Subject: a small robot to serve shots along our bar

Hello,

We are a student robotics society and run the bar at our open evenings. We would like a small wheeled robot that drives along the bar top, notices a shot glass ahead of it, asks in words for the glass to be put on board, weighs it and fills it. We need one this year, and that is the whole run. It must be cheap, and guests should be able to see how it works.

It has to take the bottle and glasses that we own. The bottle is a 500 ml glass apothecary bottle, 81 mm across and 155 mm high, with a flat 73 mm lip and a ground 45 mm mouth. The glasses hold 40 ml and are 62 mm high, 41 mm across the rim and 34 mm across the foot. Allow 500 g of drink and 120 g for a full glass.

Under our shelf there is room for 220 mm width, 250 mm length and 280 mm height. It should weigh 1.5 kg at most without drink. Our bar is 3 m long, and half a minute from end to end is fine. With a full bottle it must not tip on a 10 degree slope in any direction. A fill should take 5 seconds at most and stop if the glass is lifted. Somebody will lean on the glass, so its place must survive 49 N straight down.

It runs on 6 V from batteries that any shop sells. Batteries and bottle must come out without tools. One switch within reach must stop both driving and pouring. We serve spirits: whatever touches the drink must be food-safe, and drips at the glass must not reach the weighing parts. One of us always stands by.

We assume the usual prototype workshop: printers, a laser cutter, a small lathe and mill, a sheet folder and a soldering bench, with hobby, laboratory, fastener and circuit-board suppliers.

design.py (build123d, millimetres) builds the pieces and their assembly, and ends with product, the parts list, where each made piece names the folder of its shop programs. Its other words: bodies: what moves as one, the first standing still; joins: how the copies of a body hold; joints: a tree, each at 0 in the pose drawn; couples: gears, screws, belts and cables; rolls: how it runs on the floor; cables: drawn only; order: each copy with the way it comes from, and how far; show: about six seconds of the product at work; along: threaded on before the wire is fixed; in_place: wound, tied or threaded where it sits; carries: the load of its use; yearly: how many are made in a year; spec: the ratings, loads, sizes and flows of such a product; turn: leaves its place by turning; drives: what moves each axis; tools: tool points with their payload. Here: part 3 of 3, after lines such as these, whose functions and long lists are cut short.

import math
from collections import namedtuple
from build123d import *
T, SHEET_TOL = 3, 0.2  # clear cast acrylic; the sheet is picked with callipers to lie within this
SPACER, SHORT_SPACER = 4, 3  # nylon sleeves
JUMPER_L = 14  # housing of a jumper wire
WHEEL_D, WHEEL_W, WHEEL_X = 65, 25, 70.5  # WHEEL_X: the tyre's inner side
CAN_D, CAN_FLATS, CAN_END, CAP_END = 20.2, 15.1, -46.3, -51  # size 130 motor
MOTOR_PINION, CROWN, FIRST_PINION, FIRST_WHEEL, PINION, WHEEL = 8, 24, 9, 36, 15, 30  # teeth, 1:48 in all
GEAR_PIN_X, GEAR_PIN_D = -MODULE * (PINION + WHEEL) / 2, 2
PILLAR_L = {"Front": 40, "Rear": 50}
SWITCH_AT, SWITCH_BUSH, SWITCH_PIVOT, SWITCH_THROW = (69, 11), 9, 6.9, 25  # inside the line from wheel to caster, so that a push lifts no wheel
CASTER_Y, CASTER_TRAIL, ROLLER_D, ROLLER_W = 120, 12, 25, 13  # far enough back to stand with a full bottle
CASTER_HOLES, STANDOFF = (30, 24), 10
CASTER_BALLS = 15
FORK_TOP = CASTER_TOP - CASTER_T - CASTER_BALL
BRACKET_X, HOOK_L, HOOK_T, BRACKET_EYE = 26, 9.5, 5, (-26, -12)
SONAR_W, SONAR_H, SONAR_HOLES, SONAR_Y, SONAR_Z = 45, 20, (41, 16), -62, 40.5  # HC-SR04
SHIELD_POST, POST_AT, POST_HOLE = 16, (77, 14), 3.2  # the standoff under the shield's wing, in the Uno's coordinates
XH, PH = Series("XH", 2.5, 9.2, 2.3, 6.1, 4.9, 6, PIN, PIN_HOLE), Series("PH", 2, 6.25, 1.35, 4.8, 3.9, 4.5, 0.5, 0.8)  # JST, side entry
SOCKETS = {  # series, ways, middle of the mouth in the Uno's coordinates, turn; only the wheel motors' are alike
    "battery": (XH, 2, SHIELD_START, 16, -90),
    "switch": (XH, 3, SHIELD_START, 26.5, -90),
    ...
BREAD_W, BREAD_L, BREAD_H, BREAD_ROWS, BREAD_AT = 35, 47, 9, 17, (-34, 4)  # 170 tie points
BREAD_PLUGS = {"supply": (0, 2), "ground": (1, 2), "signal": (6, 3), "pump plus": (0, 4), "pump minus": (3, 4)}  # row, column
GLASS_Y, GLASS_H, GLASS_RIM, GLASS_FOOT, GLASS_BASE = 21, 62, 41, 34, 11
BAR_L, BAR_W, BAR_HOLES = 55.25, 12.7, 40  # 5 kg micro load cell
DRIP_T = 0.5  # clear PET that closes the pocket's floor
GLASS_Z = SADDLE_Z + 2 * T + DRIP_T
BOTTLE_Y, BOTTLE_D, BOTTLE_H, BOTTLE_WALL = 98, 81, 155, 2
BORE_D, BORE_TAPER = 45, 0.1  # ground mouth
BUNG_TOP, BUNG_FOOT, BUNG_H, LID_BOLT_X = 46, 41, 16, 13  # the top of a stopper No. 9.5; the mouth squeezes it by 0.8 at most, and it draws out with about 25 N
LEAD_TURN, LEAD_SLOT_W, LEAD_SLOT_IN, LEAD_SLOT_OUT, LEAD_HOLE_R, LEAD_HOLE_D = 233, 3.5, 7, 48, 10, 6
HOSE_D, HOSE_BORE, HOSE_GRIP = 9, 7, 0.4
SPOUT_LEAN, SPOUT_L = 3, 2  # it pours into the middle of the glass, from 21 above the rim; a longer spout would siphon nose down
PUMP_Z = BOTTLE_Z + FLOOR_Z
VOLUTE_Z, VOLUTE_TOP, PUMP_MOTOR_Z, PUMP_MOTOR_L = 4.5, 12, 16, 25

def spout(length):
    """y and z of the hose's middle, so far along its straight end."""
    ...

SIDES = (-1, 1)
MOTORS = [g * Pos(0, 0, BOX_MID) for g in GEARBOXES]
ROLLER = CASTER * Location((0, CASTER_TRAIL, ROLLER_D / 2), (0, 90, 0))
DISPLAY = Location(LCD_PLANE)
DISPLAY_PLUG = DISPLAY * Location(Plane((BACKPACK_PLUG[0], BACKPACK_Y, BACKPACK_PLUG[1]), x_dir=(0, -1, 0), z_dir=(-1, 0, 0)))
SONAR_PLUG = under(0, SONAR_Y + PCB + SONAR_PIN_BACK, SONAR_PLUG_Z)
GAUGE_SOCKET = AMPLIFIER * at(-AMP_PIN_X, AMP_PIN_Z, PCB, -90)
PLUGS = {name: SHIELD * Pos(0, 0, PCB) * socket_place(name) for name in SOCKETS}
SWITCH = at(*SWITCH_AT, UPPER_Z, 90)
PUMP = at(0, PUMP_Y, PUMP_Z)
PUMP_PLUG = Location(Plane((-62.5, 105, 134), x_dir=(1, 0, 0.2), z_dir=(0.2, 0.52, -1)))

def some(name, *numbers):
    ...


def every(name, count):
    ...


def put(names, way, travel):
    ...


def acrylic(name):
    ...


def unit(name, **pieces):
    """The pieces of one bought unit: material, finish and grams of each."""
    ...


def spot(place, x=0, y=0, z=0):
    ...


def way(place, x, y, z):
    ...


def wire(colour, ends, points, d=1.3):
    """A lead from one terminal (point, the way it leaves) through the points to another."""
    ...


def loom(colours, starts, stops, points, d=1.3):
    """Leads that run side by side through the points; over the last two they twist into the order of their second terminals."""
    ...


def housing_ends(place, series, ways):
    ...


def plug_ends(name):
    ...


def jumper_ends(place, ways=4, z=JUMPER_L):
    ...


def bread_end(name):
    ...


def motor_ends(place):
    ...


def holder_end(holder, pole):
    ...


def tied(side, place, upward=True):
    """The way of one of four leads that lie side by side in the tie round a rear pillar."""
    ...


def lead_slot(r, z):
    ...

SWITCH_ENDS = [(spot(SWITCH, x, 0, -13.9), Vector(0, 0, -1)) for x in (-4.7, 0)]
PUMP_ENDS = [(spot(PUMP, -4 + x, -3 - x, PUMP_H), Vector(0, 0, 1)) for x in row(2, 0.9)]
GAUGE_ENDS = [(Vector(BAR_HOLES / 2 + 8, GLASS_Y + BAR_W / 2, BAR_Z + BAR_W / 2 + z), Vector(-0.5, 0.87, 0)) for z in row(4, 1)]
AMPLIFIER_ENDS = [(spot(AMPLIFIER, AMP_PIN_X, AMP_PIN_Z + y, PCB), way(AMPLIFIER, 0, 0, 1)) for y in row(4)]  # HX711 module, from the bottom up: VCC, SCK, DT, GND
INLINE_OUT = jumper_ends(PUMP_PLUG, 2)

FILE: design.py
# Rails: four alkaline AA cells in series give 6 V behind about 0.8 ohm, by the socket "battery", to the shield's 2 A resettable fuse, then out and
#   back by the socket "switch" through the 3 A main switch, which is the stop switch; a diode trips the fuse if the cells are reversed.
#   On the shield an MT3608 boost converter holds 6 V from any rail over 2.5 V, and an LT1129 makes the logic's 5 V from that, 0.15 A of its 0.7.
#   Speeding up with a full bottle the robot draws 1.1 A (rail 5.1 V), pouring 0.4 A, and 2.45 A with all three motors stalled (rail 4.0 V).
#   With the cells down to 1.2 V and 1.1 ohm, a start of both wheels at full voltage leaves 3.0 V, and the 5 V holds.
# Wheel motors, 6 V, 4 ohm: 0.15 A free, 0.43 A at the 0.016 N m that 0.3 m/s2 asks of each; one TB6612 bridge each (1.2 A, 3.2 A peak), by the
#   sockets "left motor" and "right motor" (2 A). Cells, fuse and bridge hold a stalled motor to 1.1 A, which gives 0.056 N m.
# Pump, 6 V, 0.2 A running and 0.6 A stalled: socket "pump" brings ground, A1 and 6 V, behind a 0.25 A resettable fuse of its own, to the breadboard.
#   The SS8050 (1.5 A, 1 W, gain 40 or more at 0.8 A) switches the minus lead: 180 ohm give its base 20 mA, so it saturates at a stall too
#   and loses 0.3 W at most. The 1N4007 lies across the pump. A pour ends by weight, when the glass is lifted, or after 4 s.
# Display, 5 V, 60 mA: socket "display", I2C. Sonar, 5 V, 15 mA: socket "sonar", D13 and D12.
# Load cell: four leads and a keyed plug to the HX711, which socket "scale" feeds with 5 V, 2 mA and reads on A3 and A2. There are no brakes and no encoder sensors.
#   The socket's ways 2 to 5 lie in the order of the module's pins: 5 V (red), SCK (orange), DT (yellow), ground (brown).
# Holders, motors, switch and amplifier are soldered to their leads on the bench; each plug passes the holes on its way.
CABLES = [
    *loom(("black", "red", "green", "yellow"), jumper_ends(DISPLAY_PLUG), plug_ends("display"),
          [(-63, -25, 90), (-69, -36, 79), (-72, -43, 70), (-81, -48, 60.5), (-83, -47.5, 51), (-75.5, -46, 46.7), (-68, -43, 50.5), (-57, -43, 56), (-46, -39, 61.5),
           (-42, -31, 64), (-48, -24, 65), (-55, -15, 66), (-56, -2, 70), (-53, 8, 73.5)], 1.2),
    *loom(("red", "brown"), jumper_ends(SONAR_PLUG)[:2], plug_ends("sonar")[1:3],
          [(-7, -58.5, 13.5), (-14.5, -59, 16.5), (-22, -61.5, 26), (-30.5, -62.5, 41), (-32.5, -60, 50), (-33.5, -50, 55), (-32, -34, 58), (-22, -27, 59), (10, -23, 60), (42, -12, 66),
           (55, 6, 73), (61.5, 18.5, 74), (59, 22.5, 74)], 1),
    *loom(("green", "black"), jumper_ends(SONAR_PLUG)[2:], plug_ends("sonar")[3:5],
          [(8.5, -57.4, 12.5), (16, -57.5, 19.5), (18.5, -58, 28), (24, -59, 36), (29, -63.5, 44), (31.5, -60, 51), (32.5, -50, 55), (34, -35, 58), (46, -16, 66),
           (58, 5, 74), (66, 19, 72), (62, 28.5, 74)], 1),
    *loom(("red", "orange", "yellow", "brown"), AMPLIFIER_ENDS, plug_ends("scale")[1:],
          [(-56, 75.5, 61), (-58, 81, 61), (-69, 83, 66), (-77, 77, 72), (-77, 62, 77.5), (-78, 40, 78), (-81, 22, 79), (-75, 12, 79), (-66, 17, 79), (-58, 30, 75)]),
    *loom(("green", "pink", "white", "blue"), GAUGE_ENDS, housing_ends(GAUGE_SOCKET, XH, 4),
          [(18, 32, 99), (-10, 32, 98), (-34, 31, 96), (-50, 30, 94), (-61, 30, 91), (-64, 30, 85), (-66, 27, 76), (-64.5, 17.5, 67), (-59.5, 19, 62)], 0.8),
    wire("red", (plug_ends("pump")[0], bread_end("supply")), [(-55, 19, 76), (-55, 8, 79), (-46, -4, 81.5), (-43, -13, 82)]),
    wire("black", (plug_ends("pump")[1], bread_end("ground")), [(-53.5, 18, 76), (-51, 8, 78), (-43, 0, 81), (-40.5, -8, 83)]),
    wire("orange", (plug_ends("pump")[2], bread_end("signal")), [(-52, 16.5, 77), (-49, 8, 81), (-46, 1, 80.5)]),
    *loom(("black", "black"), PUMP_ENDS, jumper_ends(PUMP_PLUG, 2, -JUMPER_L),
          [(-7, 88, 122), (-7, 82, 150), (-7, 88, 170), lead_slot(LEAD_HOLE_R, -BUNG_H), lead_slot(LEAD_HOLE_R - 0.5, -5), lead_slot(LEAD_HOLE_R + 0.5, -0.5), lead_slot(15, 2), lead_slot(24, 1.5), lead_slot(38, 1.8), lead_slot(45, -2),
           (-31, 62, 194), (-36, 68, 180), (-49, 82, 162), (-61, 93, 152)], 1.1),
    wire("black", (INLINE_OUT[0], bread_end("pump minus")),
         [(-56, 114, 104), (-53, 112.5, 88), (-54.5, 109, 82), (-58, 99, 79.5), *tied(-1, 2, False), (-55, 94, 62), (-48, 86, 64.5), (-49, 60.5, 76), (-48, 30, 80), (-49, 6, 82.5), (-48.5, -4, 82.5)]),
    wire("red", (INLINE_OUT[1], bread_end("pump plus")),
         [(-52, 114, 104), (-51, 112.5, 88), (-53.5, 107, 80), (-57, 100.5, 77.5), *tied(-1, 3, False), (-54, 96, 61.5), (-46, 87, 63), (-51, 60, 75), (-50, 30, 79.5), (-52.5, 0, 81.5), (-50, -12, 82.5)]),
    wire("red", (motor_ends(MOTORS[0])[0], plug_ends("left motor")[1]), [(-54, 72, 29), (-57, 87, 34), (-58, 90, 45), *tied(-1, 0), (-58, 87, 80), (-45, 64, 78)]),
    wire("black", (motor_ends(MOTORS[0])[1], plug_ends("left motor")[0]), [(-55, 72, 33), (-55.5, 87, 36), (-56.5, 91, 45), *tied(-1, 1), (-56, 88, 78.5), (-43, 64, 77)]),
    wire("red", (motor_ends(MOTORS[1])[0], plug_ends("right motor")[1]), [(56, 72, 35), (57.5, 86, 36), (58.8, 90, 45), *tied(1, 0), (60, 87, 66), (58, 70, 72.5), (52, 62, 73.7)]),
    wire("black", (motor_ends(MOTORS[1])[1], plug_ends("right motor")[0]), [(55, 72, 30), (56, 87, 35), (57.7, 90.5, 45.5), *tied(1, 1), (60, 88, 68), (59.5, 69, 73.5), (53, 60.5, 73.7)]),
    wire("red", (holder_end(0, "plus"), holder_end(1, "minus")), [(33, 5, 31), (35.5, 20, 20), (38, 33.5, 16.5), (43, 45, 19), (37, 50, 21)]),
    wire("black", (holder_end(0, "minus"), plug_ends("battery")[1]),
         [(32, 5, 18), (35, 20, 14), (38, 42, 13), (47, 72, 20), (53.5, 89, 33), (56.3, 91.8, 45.5), *tied(1, 2), (58, 90, 70), (61.5, 68, 75), (56, 54.5, 74.4)]),
    wire("red", (holder_end(1, "plus"), plug_ends("battery")[0]), [(35, 60, 33), (48, 85, 33), (54.3, 92.3, 45.5), *tied(1, 3), (58.5, 91, 72), (63, 68, 76), (57.5, 52.5, 74.4)]),
    wire("yellow", (SWITCH_ENDS[0], plug_ends("switch")[2]), [(69.5, 13, 65), (71, 21, 68.5), (70.5, 33, 74), (57, 44.1, 74.5)]),
    wire("white", (SWITCH_ENDS[1], plug_ends("switch")[0]), [(67.3, 16.5, 67), (68, 23, 69.3), (67, 31, 73.3), (57.4, 39, 74.4)]),
]

GEAR_MOTOR = "TT gear motor with 1:48 gearbox, 3-6 V, 200 rpm, 150 mA free, 1.5 A stalled, shaft on both sides"
PIECES = {
    **{name: acrylic(name) for name in (
        "Lower deck", "Upper deck", "Motor plate", "Electronics plate", "Display bracket", "Nut holder", "Bottle seat", "Sonar rib", "Amplifier bracket",
        "Scale base", "Scale saddle", "Scale fork", "Scale plate", "Glass locator", "Platform rim", "Bottle foot", "Lid", "Lid key")},
    "Scale spacer": acrylic("Scale saddle"),
    "Drip liner": {"folder": "drip_liner", "material": "PET", "finish": "clear"},
    "Motor shield": {"folder": "motor_shield", "material": "FR4", "finish": "dark green"},
    **unit(GEAR_MOTOR, Gearbox_base=("ABS", "#e8b80a plastic", 3.6), Gearbox_cover=("ABS", "#e8b80a plastic", 3.2), Gearbox_screw=("steel", "zinc steel", 0.3),
           Gear_pin=("steel", "steel", 0.4), Crown_gear=("acetal", "white plastic", 0.6), First_gear=("acetal", "white plastic", 0.7), Second_gear=("acetal", "white plastic", 0.6),
           Output_shaft=("acetal", "white plastic", 1.7), Motor_can=("steel", "zinc steel", 5.9), Motor_cap=("nylon", "white plastic", 0.8), Motor_magnet=("ferrite", "dark grey", 2.2),
           Motor_brush=("phosphor bronze", "copper", 0.1), Motor_rotor=("steel", "steel", 5), Motor_winding=("copper", "copper", 0.7), Motor_pinion=("acetal", "white plastic", 0.1),
           Motor_strap=("PC", "clear", 0.4)),
    **unit("slotted encoder disc 26 mm, 20 slots, for TT motor", Slotted_disc=("ABS", "black plastic", 1)),
    **unit(f"TT robot wheel {WHEEL_D} x {WHEEL_W}, five spokes", Wheel_hub=("nylon", "#e8b80a plastic", 11), Tyre=("rubber", "#1d1d20 rubber", 20), Tyre_liner=("foam", "grey foam", 0.6)),
    **unit("swivel castor 25 mm, nylon roller, plate 38 x 32, 10 kg", Caster_plate=("steel", "zinc steel", 10), Caster_fork=("steel", "zinc steel", 10), Caster_ball=("steel", "steel", 0.08),
           Caster_axle=("steel", "zinc steel", 2), Caster_roller=("nylon", "white plastic", 6.5)),
    **unit("battery holder 2 x AA with ears and solder tags, 3 V", Cell_holder=("PP", "black plastic", 7.5), Holder_stud=("brass", "nickel", 0.3), Holder_tag=("brass", "nickel", 0.3),
           Holder_link=("brass", "nickel", 0.5), Holder_spring=("spring steel", "nickel", 0.3)),
    "Cell": {"bought": "CELL AA", "finish": "#2a2422 paint", "grams": 23},
    **unit("miniature toggle switch MTS-101, on-off, 3 A, M6 bush, solder tags", Switch_body=("brass and thermoset", "nickel", 3.4), Switch_lever=("brass", "chrome", 0.9)),
    "Switch washer": {"bought": "tabbed washer for an M6 switch bush", "material": "steel", "finish": "nickel", "grams": 0.4},
    "Switch nut": {"bought": "panel nut M6 x 0.75, 8 across flats", "material": "brass", "finish": "nickel", "grams": 0.4,
                   "threads": [{"male": False, "d": 6, "pitch": 0.75, "from": [0, 0, 0], "to": [0, 0, 2]}]},
    **unit("LCD module with I2C backpack 2004, 20 x 4, 98 x 60, 5 V 60 mA", Display_board=("epoxy board with parts", "#1f7a48 paint", 17.9), Display_eyelet=("copper", "gold", 0.1),
           Display_bezel=("mild steel", "#1c1e24 paint", 14.8), Display_light_guide=("acrylic", "white plastic", 14), Display_screen=("glass", "#4040f0 paint, lit", 20),
           Display_backpack=("epoxy board with parts", "black plastic", 5.5), Display_pins=("brass", "tin", 0.5)),
    **unit("ultrasonic distance sensor HC-SR04, 40 kHz, 5 V 15 mA", Sonar_board=("epoxy board with parts", "#17507f paint", 4), Sonar_transducer=("aluminium", "aluminium", 1.6),
           Sonar_cone=("steel gauze", "#55585a paint", 0.4), Sonar_crystal=("steel", "nickel", 0.5), Sonar_joint=("solder", "tin", 0.01)),
    **unit("microcontroller module Arduino Uno R3, 5 V 50 mA", Controller_board=("epoxy board with parts", "#0f6f86 paint", 13), Controller_socket_6=("PBT", "black plastic", 0.5),
           Controller_socket_8=("PBT", "black plastic", 0.7), Controller_socket_10=("PBT", "black plastic", 0.9), Controller_chip=("epoxy", "black plastic", 3.7),
           Controller_USB_socket=("steel", "nickel", 3.5), Controller_jack=("PBT", "black plastic", 1.5)),
    **unit("load cell amplifier module HX711, pins GND-DT-SCK-VCC, 5 V 2 mA", Amplifier=("epoxy board with parts", "#1f7a48 paint", 3)),
    **unit("mini breadboard, 170 tie points, self-adhesive", Breadboard=("ABS", "white plastic", 9.5), Contact_strip=("phosphor bronze", "nickel", 0.1)),
    **unit("NPN transistor SS8050, TO-92, legs E-B-C, 25 V 1.5 A 1 W", Pump_transistor=("epoxy", "black plastic", 0.2)),
    **unit("resistor 180 ohm 0.25 W", Base_resistor=("ceramic", "#c9a877 paint", 0.2)),
    **unit("diode 1N4007, 1 A", Flyback_diode=("epoxy", "black plastic", 0.3)),
    **unit("jumper wire plug, male, 2.54 mm", Jumper_pin=("PBT and brass", "black plastic", 0.2)),
    **unit("jumper wire socket, female, 4-way, 2.54 mm", Jumper_socket=("PBT and brass", "black plastic", 0.7)),
    **unit("inline connector, 2-way, 2.54 mm, 1 A", Pump_plug=("PBT and brass", "black plastic", 0.7)),
    **{f"Pin header {n}": {"bought": f"shield pin strip, {n} pins at 2.54 mm, 3 A", "material": "PBT and brass", "finish": "black plastic", "grams": 0.06 * n} for n in (6, 8, 10)},
    **{f"{kind} {n}": {"bought": f"JST XH {kind.lower()}, {n}-way, side entry, 3 A", "material": "nylon and brass", "finish": "black plastic", "grams": grams * n}
       for kind, grams in (("Socket", 0.15), ("Plug", 0.1)) for n in (2, 3, 4)},
    **{f"Small {kind} {n}": {"bought": f"JST PH {kind}, {n}-way, side entry, 2 A", "material": "nylon and brass", "finish": "black plastic", "grams": grams * n}
       for kind, grams in (("socket", 0.08), ("plug", 0.05)) for n in (2, 3, 4, 5, 6)},
    **unit("cable tie 2.5 x 100, nylon, 80 N", Cable_tie=("nylon", "white plastic", 0.1)),
    **unit("micro load cell 5 kg, 55.25 x 12.7 x 12.7, 2 x M5, four leads", Load_cell=("aluminium", "aluminium", 17.6), Gauge_seal=("silicone", "white rubber", 0.2)),
    **unit("mini submersible pump with DC motor, 3-6 V 0.2 A, 1.2 l/min, food safe", Pump_housing=("ABS", "white plastic", 7.7), Pump_cover=("ABS", "white plastic", 0.9), Pump_motor=("steel", "zinc steel", 11),
           Pump_potting=("epoxy", "black plastic", 1.5), Pump_seal=("silicone", "black rubber", 0.1), Pump_rotor=("stainless steel", "steel", 6), Pump_impeller=("acetal", "white plastic", 0.6)),
    "Display pad": {"bought": "self-adhesive EPDM sponge strip 3 x 2, 8 long", "material": "foam", "finish": "black foam", "grams": 0.01},
    "Hose": {"bought": "silicone hose 7 x 9, food grade, 280 long", "material": "silicone", "finish": "#b9b2c6 translucent plastic", "grams": 8.1, "tube": HOSE_D},
    "Bottle": {"bought": f"glass apothecary bottle 500 ml, {BOTTLE_D} x {BOTTLE_H}, flat lip, ground mouth of {BORE_D}", "material": "glass", "finish": "clear", "grams": 275},
    "Shot glass": {"bought": "shot glass 40 ml, 41 x 62", "material": "glass", "finish": "clear", "grams": 52, "prop": True},
    "Lid bung": {"bought": f"two-hole silicone stopper No. 9.5, clear, food grade, cut to {BUNG_TOP} / {BUNG_FOOT} x {BUNG_H}", "material": "silicone", "finish": "clear", "grams": 26},
    **{name: {"bought": f"brass hexagon spacer M3 x {length}, tapped through", "material": "brass", "finish": "brass", "grams": 0.176 * length,
              "threads": [{"male": False, "d": 3, "pitch": 0.5, "from": [0, 0, 0], "to": [0, 0, length]}]} for name, length in (("Caster standoff", STANDOFF), ("Shield standoff", SHIELD_POST))},
    **{name: {"bought": f"round spacer M3 x {length}, bore 3.2, outside 6, nylon", "material": "pa6", "finish": "white plastic", "grams": 0.023 * length}
       for name, length in (("Plate spacer", SPACER), ("Controller spacer", SHORT_SPACER))},
    "Board spacer": {"bought": "round spacer M2 x 3, bore 2.2, outside 4, nylon", "material": "pa6", "finish": "white plastic", "grams": 0.03},
    **{name: {"bought": size, "finish": "zinc steel"} for name, size in {
        "Pillar washer": "ISO7089 M3", "Motor screw": "ISO7380 M3x30", "Caster screw": "ISO7045 M3x5", "Standoff screw": "ISO7045 M3x8",
        "Long holder screw": "ISO7045 M3x20", "Holder screw": "ISO7045 M3x10", "Board screw": "ISO7045 M2x10", "Board nut": "ISO4032 M2", "Long plate screw": "ISO7045 M3x30", "Plate screw": "ISO7045 M3x16",
        "Controller screw": "ISO7045 M3x10", "Scale screw": "ISO7045 M3x12", "Fork screw": "ISO7045 M3x20", "Shield screw": "ISO7045 M3x8"}.items()},
    **{f"{name} nut": {"bought": "ISO4032 M3"} for name in ("Pillar", "Controller")},
    **{f"{name} nut": {"bought": "ISO10511 M3"} for name in ("Motor", "Holder", "Plate", "Scale", "Platform")},
    **{f"{end} pillar bolt": {"bought": f"pan head screw DIN 7985 M3 x {length}, cross recess", "material": "steel", "finish": "zinc steel", "grams": 0.5 + 0.044 * length,
                              "threads": [{"male": True, "d": 3, "pitch": 0.5, "from": [0, 0, 0], "to": [0, 0, -length]}]} for end, length in PILLAR_L.items()},
    "Lid screw": {"bought": "WOOD 3x16", "material": "stainless steel 304", "finish": "stainless steel"},
    "Platform screw": {"bought": "ISO7045 M3x16", "material": "stainless steel 304", "finish": "stainless steel"},  # neutral-cure silicone under its head seals the drip liner's hole
    "Load cell screw": {"bought": "ultra-low head socket screw M5 x 16, head 9 x 1.5, stainless, with locking patch", "material": "stainless steel 304", "finish": "stainless steel", "grams": 2.6,
                        "threads": [{"male": True, "d": 5, "pitch": 0.8, "from": [0, 0, 0], "to": [0, 0, -16]}]},  # tightened to 1 N m: 6.5 MPa on the acrylic under its washer
    "Load cell washer": {"bought": "large or penny washer ISO7093 M5, 15 x 1, stainless", "material": "stainless steel 304", "finish": "stainless steel", "grams": 1.21},
}
PIECES["Motor strap"]["flexible"] = PIECES["Cable tie"]["flexible"] = PIECES["Contact strip"]["flexible"] = True
PIECES["Load cell"]["threads"] = [{"male": False, "d": 5, "pitch": 0.8, "from": [x, 0, 0], "to": [x, 0, BAR_W]} for x in (0, BAR_HOLES)]
PIECES["Switch body"]["threads"] = [{"male": True, "d": 6, "pitch": 0.75, "from": [0, 0, 0.5], "to": [0, 0, SWITCH_BUSH]}]

ABOVE, BELOW, FRONT = (0, 0, 1), (0, 0, -1), (0, -1, 0)
BODIES, JOINTS, COUPLES, DRIVES, DRIVE_STEPS, WHEEL_STEPS = {"frame": ["Lower deck-1"]}, [], [], [], [], []

for n, (s, hand) in enumerate(zip(SIDES, ("left", "right")), 1):
    gears = [f"{name}-{n}" for name in ("Output shaft", "Second gear", "First gear", "Crown gear", "Motor pinion")]
    rotor = [f"Motor rotor-{n}", gears[4], *some("Motor winding", 3 * n - 2, 3 * n - 1, 3 * n)]
    wheel = [f"{name}-{n}" for name in ("Wheel hub", "Tyre", "Tyre liner")]
    train = [f"{hand} {name}" for name in ("wheel", "second gear", "first gear", "crown gear", "rotor")]
    BODIES.update(zip(train, ([gears[0], *wheel, f"Slotted disc-{n}"], [gears[1]], [gears[2]], [gears[3]], rotor)))
    for body, x in zip(train, (0, GEAR_PIN_X, 0, GEAR_PIN_X, CAN_END)):
        JOINTS.append({"name": body, "type": "hinge", "on": "frame", "moves": body, "at": spot(MOTORS[n - 1], x), "axis": [0, -s, 0] if x == CAN_END else [1, 0, 0]})
    for k, ratio in enumerate((-WHEEL / PINION, -WHEEL / PINION, -FIRST_WHEEL / FIRST_PINION, -CROWN / MOTOR_PINION)):
        COUPLES.append({"follows": train[k + 1], "drive": train[k], "ratio": ratio, "between": [gears[k + 1], gears[k]], "unit": True})
    DRIVES.append({"joint": train[0], "by": [f"Motor can-{n}", f"Motor rotor-{n}"], "rated": 0.02, "peak": 0.078, "speed": 1200})  # stalled and free at a full 6 V
    case = [f"{name}-{n}" for name in ("Gearbox base", "Gearbox cover", "Gear pin", "Motor can", "Motor cap", "Motor strap")]
    case += [c for name in ("Gearbox screw", "Motor magnet", "Motor brush") for c in some(name, 2 * n - 1, 2 * n)]
    DRIVE_STEPS += [
        {"group": f"{hand} drive", "steps": [{"put": case + gears[:4] + rotor}, put(f"Slotted disc-{n}", (-s, 0, 0), 10)]},
        put(f"@{hand} drive", BELOW, 30),
        *[step for k in (2 * n, 2 * n - 1) for step in (put(f"Motor screw-{k}", (s, 0, 0), 35), put(f"Motor nut-{k}", (-s, 0, 0), 6))],
    ]
    WHEEL_STEPS.append(put(wheel, (s, 0, 0), 20))

CASTER_FORK = ["Caster fork-1", "Caster axle-1", *every("Caster ball", CASTER_BALLS)]
BODIES.update({"caster fork": CASTER_FORK, "caster roller": ["Caster roller-1"], "impeller": ["Pump rotor-1", "Pump impeller-1"], "switch lever": ["Switch lever-1"]})
JOINTS += [
    {"name": "caster swivel", "type": "hinge", "on": "frame", "moves": "caster fork", "at": [0, CASTER_Y, FORK_TOP], "axis": [0, 0, 1]},
    {"name": "caster roller", "type": "hinge", "on": "caster fork", "moves": "caster roller", "at": ROLLER.position, "axis": [1, 0, 0]},
    {"name": "pump", "type": "hinge", "on": "frame", "moves": "impeller", "at": spot(PUMP, z=PUMP_MOTOR_Z), "axis": [0, 0, 1]},
    {"name": "main switch", "type": "hinge", "on": "frame", "moves": "switch lever", "at": spot(SWITCH, z=SWITCH_PIVOT), "axis": way(SWITCH, 0, 1, 0), "range": [0, SWITCH_THROW],
     "holds_by": ["Switch lever-1", "Switch body-1"]},  # 0 is on; the switch's own over-centre spring holds it
]
DRIVES.append({"joint": "pump", "by": ["Pump motor-1", "Pump rotor-1"], "rated": 0.001, "peak": 0.003, "speed": 36000})


def named(*units):
    """The first copies of all pieces that are bought under the same name as these."""
    return [f"{name}-1" for name, piece in PIECES.items() if piece.get("bought") in [PIECES[u]["bought"] for u in units]]


def holder(n):
    return [f"{name}-{n}" for name in ("Cell holder", "Holder stud", "Holder tag", "Holder link")] + some("Holder spring", 2 * n - 1, 2 * n)


def plug_in(name):
    return put(SOCKET_COPIES[name][1], way(PLUGS[name], 0, -1, 0), SOCKETS[name][0].grip + 1)


ALONG_LEVER = way(SWITCH * Rot(0, -SWITCH_THROW / 2, 0), 0, 0, 14)
HEADER_COPIES = ["6-1", "8-1", "8-2", "10-1"]
SOCKET_COPIES = {
    name: [f"{kind} {ways}-{[k for k in SOCKETS if SOCKETS[k][:2] == (series, ways)].index(name) + 1}" for kind in (("Socket", "Plug") if series == XH else ("Small socket", "Small plug"))]
    for name, (series, ways, *_) in SOCKETS.items()
}
BREAD_LEGS = [("Pump transistor-1", 2), ("Base resistor-1", 6), ("Flyback diode-1", 0), *[(f"Jumper pin-{k}", p[0]) for k, p in enumerate(BREAD_PLUGS.values(), 1)]]

product = {
    "name": "Drink-serving robot",
    "yearly": 1,
    "pieces": PIECES,
    "bodies": BODIES,
    "joins": [
        *[[f"{name}-{n}", f"Output shaft-{n}", "press"] for name in ("Wheel hub", "Slotted disc") for n in (1, 2)],
        *[[f"Cell-{n}", f"Cell holder-{(n + 1) // 2}", "snap"] for n in (1, 2, 3, 4)],
        *[[copy, "Lower deck-1", "glue"] for copy in (*every("Sonar rib", 2), *every("Nut holder", 2), "Bottle seat-1", "Amplifier bracket-1")],  # solvent cement
        *[["Sonar board-1", f"Sonar rib-{n}", "snap"] for n in (1, 2)],
        *[[f"Display pad-{n}", f"Display bracket-{n}", "glue"] for n in (1, 2)],
        *[[f"Holder spring-{2 * n - k}", f"Holder {seat}-{n}", "crimp"] for n in (1, 2) for k, seat in enumerate(("tag", "link"))],
        *[[f"Gauge seal-{n}", "Load cell-1", "glue"] for n in (1, 2)],
        ["Breadboard-1", "Electronics plate-1", "glue"],  # by its self-adhesive back
        *[[copy, f"Contact strip-{k + 1}", "clamp"] for copy, k in BREAD_LEGS],
        *[[f"Pin header {c}", "Motor shield-1", "solder"] for c in HEADER_COPIES],
        *[[f"Pin header {c}", f"Controller socket {c}", "press"] for c in HEADER_COPIES],  # spring contacts grip the pins
        *[[socket, "Motor shield-1", "solder"] for socket, _ in SOCKET_COPIES.values()],
        ["Socket 4-1", "Amplifier-1", "solder"],
        *[[plug, socket, "press"] for socket, plug in (*SOCKET_COPIES.values(), ("Socket 4-1", "Plug 4-1"))],  # spring contacts and a friction lock
        *[[f"Jumper socket-{n}", board, "press"] for n, board in enumerate(("Sonar board-1", "Display backpack-1"), 1)],  # spring contacts
        *[["Display board-1", f"Display bracket-{n}", "rests"] for n in (1, 2)],  # between the upper deck's horns; the pads also hold it in the hooks by friction
        *[[copy, "Bottle-1", "glue"] for copy in ("Bottle foot-1", "Lid key-1")],  # clear epoxy; the key is set through the lid's window, with the spout over the glass
        ["Bottle foot-1", "Lower deck-1", "rests"],
        ["Glass locator-1", "Drip liner-1", "glue"],  # clear epoxy, which also seals the pocket
        ["Platform rim-1", "Glass locator-1", "glue"],  # clear epoxy, all round
        ["Shot glass-1", "Drip liner-1", "rests"],
        ["Pump cover-1", "Bottle-1", "rests"],
        ["Hose-1", "Pump housing-1", "press"],  # stretched over the spigot
        ["Hose-1", "Lid-1", "press"],  # held by friction, and slid by hand to set the spout
        ["Lid bung-1", "Bottle-1", "press"],  # pushed in by hand until the lid lies on the lip
    ],
    "joints": JOINTS,
    "couples": COUPLES,
    "drives": DRIVES,
    "rolls": {"along": list(FRONT), "wheels": [["left wheel", "Tyre-1"], ["right wheel", "Tyre-2"], ["caster roller", "Caster roller-1"]]},  # it also steers by its wheels' speeds
    "tools": [{"on": "Scale plate-1", "at": [0, GLASS_Y, GLASS_Z], "payload_kg": 0.12}, {"on": "Bottle-1", "at": [0, BOTTLE_Y, PUMP_Z + 55], "payload_kg": 0.5}],
    "carries": [{"on": ["Scale plate-1"], "newtons": 1.2}, {"on": ["Bottle-1"], "newtons": 4.9}],  # a full glass and 500 ml
    "cables": CABLES,
    "order": [
        {"put": ["Lower deck-1"]},
        put(every("Sonar rib", 2), FRONT, 25),
        put([*every("Nut holder", 2), "Bottle seat-1"], ABOVE, 10),
        put(every("Motor plate", 4), ABOVE, 35),
        *DRIVE_STEPS,
        {"group": "caster", "steps": [
            {"put": ["Caster plate-1", *CASTER_FORK, "Caster roller-1"]},
            put(every("Caster standoff", 4), ABOVE, 10),
            put(every("Caster screw", 4), BELOW, 10)]},
        put("@caster", BELOW, 20),
        put(every("Standoff screw", 4), ABOVE, 12),
        put(holder(1), BELOW, 35),
        put(holder(2), BELOW, 35),
        put([*every("Long holder screw", 2), *every("Holder screw", 2)], ABOVE, 25),
        put(every("Holder nut", 4), BELOW, 20),
        {"put": [*named("Sonar board"), "Sonar transducer-2", "Sonar cone-2", *some("Sonar joint", 2, 3, 4)], "path": [[0, -0.5, 2], [0, -15, 0]],
         "turn": {"at": [0, SONAR_Y, SONAR_Z - SONAR_H / 2], "axis": [1, 0, 0], "angle": 15}},
        put("Jumper socket-1", BELOW, 15),
        {"group": "shield", "steps": [
            {"put": ["Motor shield-1"]},
            put([socket for socket, _ in SOCKET_COPIES.values()], ABOVE, 10),
            put([f"Pin header {c}" for c in HEADER_COPIES], BELOW, 10)]},
        {"group": "electronics", "steps": [
            {"put": ["Electronics plate-1"]},
            put(every("Controller spacer", 3), ABOVE, 10),
            put([*named("Controller board"), "Controller socket 8-2"], ABOVE, 20),
            put(every("Controller screw", 3), ABOVE, 20),
            put(every("Controller nut", 3), BELOW, 10),
            put(["Breadboard-1", *every("Contact strip", 2 * BREAD_ROWS)], ABOVE, 15),
            *[put(copy, ABOVE, 25) for copy, _ in BREAD_LEGS],
            put("Shield standoff-1", ABOVE, 20),
            put("Shield screw-1", BELOW, 12),
            put("@shield", ABOVE, 20),
            put("Shield screw-2", ABOVE, 12)]},
        put(some("Pillar nut", 9, 10), ABOVE, 10),
        put(every("Plate spacer", 4), ABOVE, 10),
        put("@electronics", ABOVE, 50),
        put([*every("Long plate screw", 2), *every("Plate screw", 2)], ABOVE, 35),
        put(every("Plate nut", 4), BELOW, 25),
        {"group": "amplifier", "steps": [
            {"put": ["Amplifier-1"]},
            put("Socket 4-1", (1, 0, 0), 10),
            put(every("Board screw", 2), (1, 0, 0), 15),
            put(every("Board spacer", 2), (-1, 0, 0), 10),
            put("Amplifier bracket-1", (-1, 0, 0), 10),
            put(every("Board nut", 2), (-1, 0, 0), 10)]},
        put("@amplifier", ABOVE, 30),
        *[plug_in(name) for name in SOCKETS if name != "switch"],
        put(every("Display bracket", 2), ABOVE, 45),
        {"put": every("Display pad", 2), "path": [way(DISPLAY, 0, 0, 0.3), way(DISPLAY, 0, 20, 0)]},
        {"group": "upper deck", "steps": [
            {"put": ["Upper deck-1"]},
            put("Scale base-1", ABOVE, 10),
            put("Scale screw-1", BELOW, 15),
            put("Scale nut-1", ABOVE, 8),
            put("Scale screw-2", ABOVE, 15),
            put("Scale nut-2", BELOW, 8),
            put("Scale spacer-1", ABOVE, 10),
            put("Scale fork-1", ABOVE, 10),
            put(every("Fork screw", 2), BELOW, 25),
            put(some("Scale nut", 3, 4), ABOVE, 10),
            put(["Load cell-1", *every("Gauge seal", 2)], ABOVE, 15),
            put("Load cell washer-1", BELOW, 10),
            put("Load cell screw-1", BELOW, 20),
            put("Scale saddle-1", ABOVE, 10),
            put("Load cell washer-2", ABOVE, 10),
            put("Load cell screw-2", ABOVE, 20),
            *[put(copy, ABOVE, 10) for copy in ("Scale plate-1", "Drip liner-1", "Glass locator-1", "Platform rim-1")],
            put("Scale fork-2", (-1, 0, 0), 20),
            put(every("Platform screw", 2), ABOVE, 25),
            {"put": every("Platform nut", 2), "path": [[0, 0, -7], [-25, 0, 0]]},
            {"put": ["Switch body-1", "Switch lever-1"], "path": [[0, 0, -SWITCH_BUSH - 0.5], -ALONG_LEVER]},
            *[{"put": [copy], "path": [[0, 0, SWITCH_BUSH - T + 0.5], ALONG_LEVER]} for copy in ("Switch washer-1", "Switch nut-1")],
            put(every("Pillar washer", 4), ABOVE, 10),
            put([*every("Front pillar bolt", 2), *every("Rear pillar bolt", 2)], ABOVE, 55),
            put(some("Pillar washer", 5, 6, 7, 8), BELOW, 50),
            put(every("Pillar nut", 4), BELOW, 50),
            put(some("Pillar nut", 5, 6, 7, 8), BELOW, 20),
            put(some("Pillar washer", 9, 10, 11, 12), BELOW, 20)]},
        put("@upper deck", ABOVE, 50),  # its nuts are left loose until the front bolts have been turned into their held nuts
        put(some("Pillar nut", 11, 12), BELOW, 10),
        {"put": [*named("Display board"), *some("Display eyelet", 2, 3, 4)], "path": [way(DISPLAY, 0, HOOK_L + 0.5, 0), way(DISPLAY, 0, 0, 30)]},
        put("Jumper socket-2", (-1, 0, 0), 15),
        put("Plug 4-1", FRONT, XH.grip + 1),
        plug_in("switch"),
        {"put": every("Cable tie", 3), "in_place": "tied"},
        *WHEEL_STEPS,
        {"group": "bottle", "steps": [{"put": ["Bottle foot-1"]}, put("Bottle-1", ABOVE, 10)]},
        put("@bottle", ABOVE, 80),
        {"group": "dispenser", "steps": [
            {"put": ["Lid bung-1"]},
            put("Lid-1", ABOVE, 12),
            put(every("Lid screw", 2), ABOVE, 25),
            {"put": ["Hose-1"], "in_place": "threaded"},
            put(named("Pump housing"), BELOW, 12)]},
        put("@dispenser", ABOVE, 160),
        put("Lid key-1", ABOVE, 10),
        put("Pump plug-1", (-1, 0, 0), 20),  # its two halves come on their leads and are mated here
        *[{"put": [f"Cell-{n}"], "path": [[0, -17, 0], [0, 0, -35]]} for n in (1, 2, 3, 4)],
        {"put": ["Shot glass-1"], "path": [[0, 0, 2 * T + 0.5], [0, -70, 0]]},
    ],
    "show": [
        {"light": True, "seconds": 0.5},
        {"move": {"roll": 160}, "seconds": 2},
        {"move": {"pump": 2160}, "seconds": 2, "steady": True},
        {"move": {"caster swivel": 180}, "seconds": 0.5},
        {"move": {"roll": 0}, "seconds": 1.5},
    ],
    "spec": {
        "grams": 1200,
        "size": [191, 221, 246],
        "volts": 6,
        "loads": [{"on": "Scale plate-1", "newtons": 49, "way": list(BELOW), "at": [0, GLASS_Y, GLASS_Z - DRIP_T]}],  # the load cell's 5 kg
        "flows": [{"of": "water", "bar": 0.06, "in": spot(PUMP, z=VOLUTE_Z - 0.7), "out": [0, *spout(SPOUT_L - 2)], "bore": 4}],
    },
}
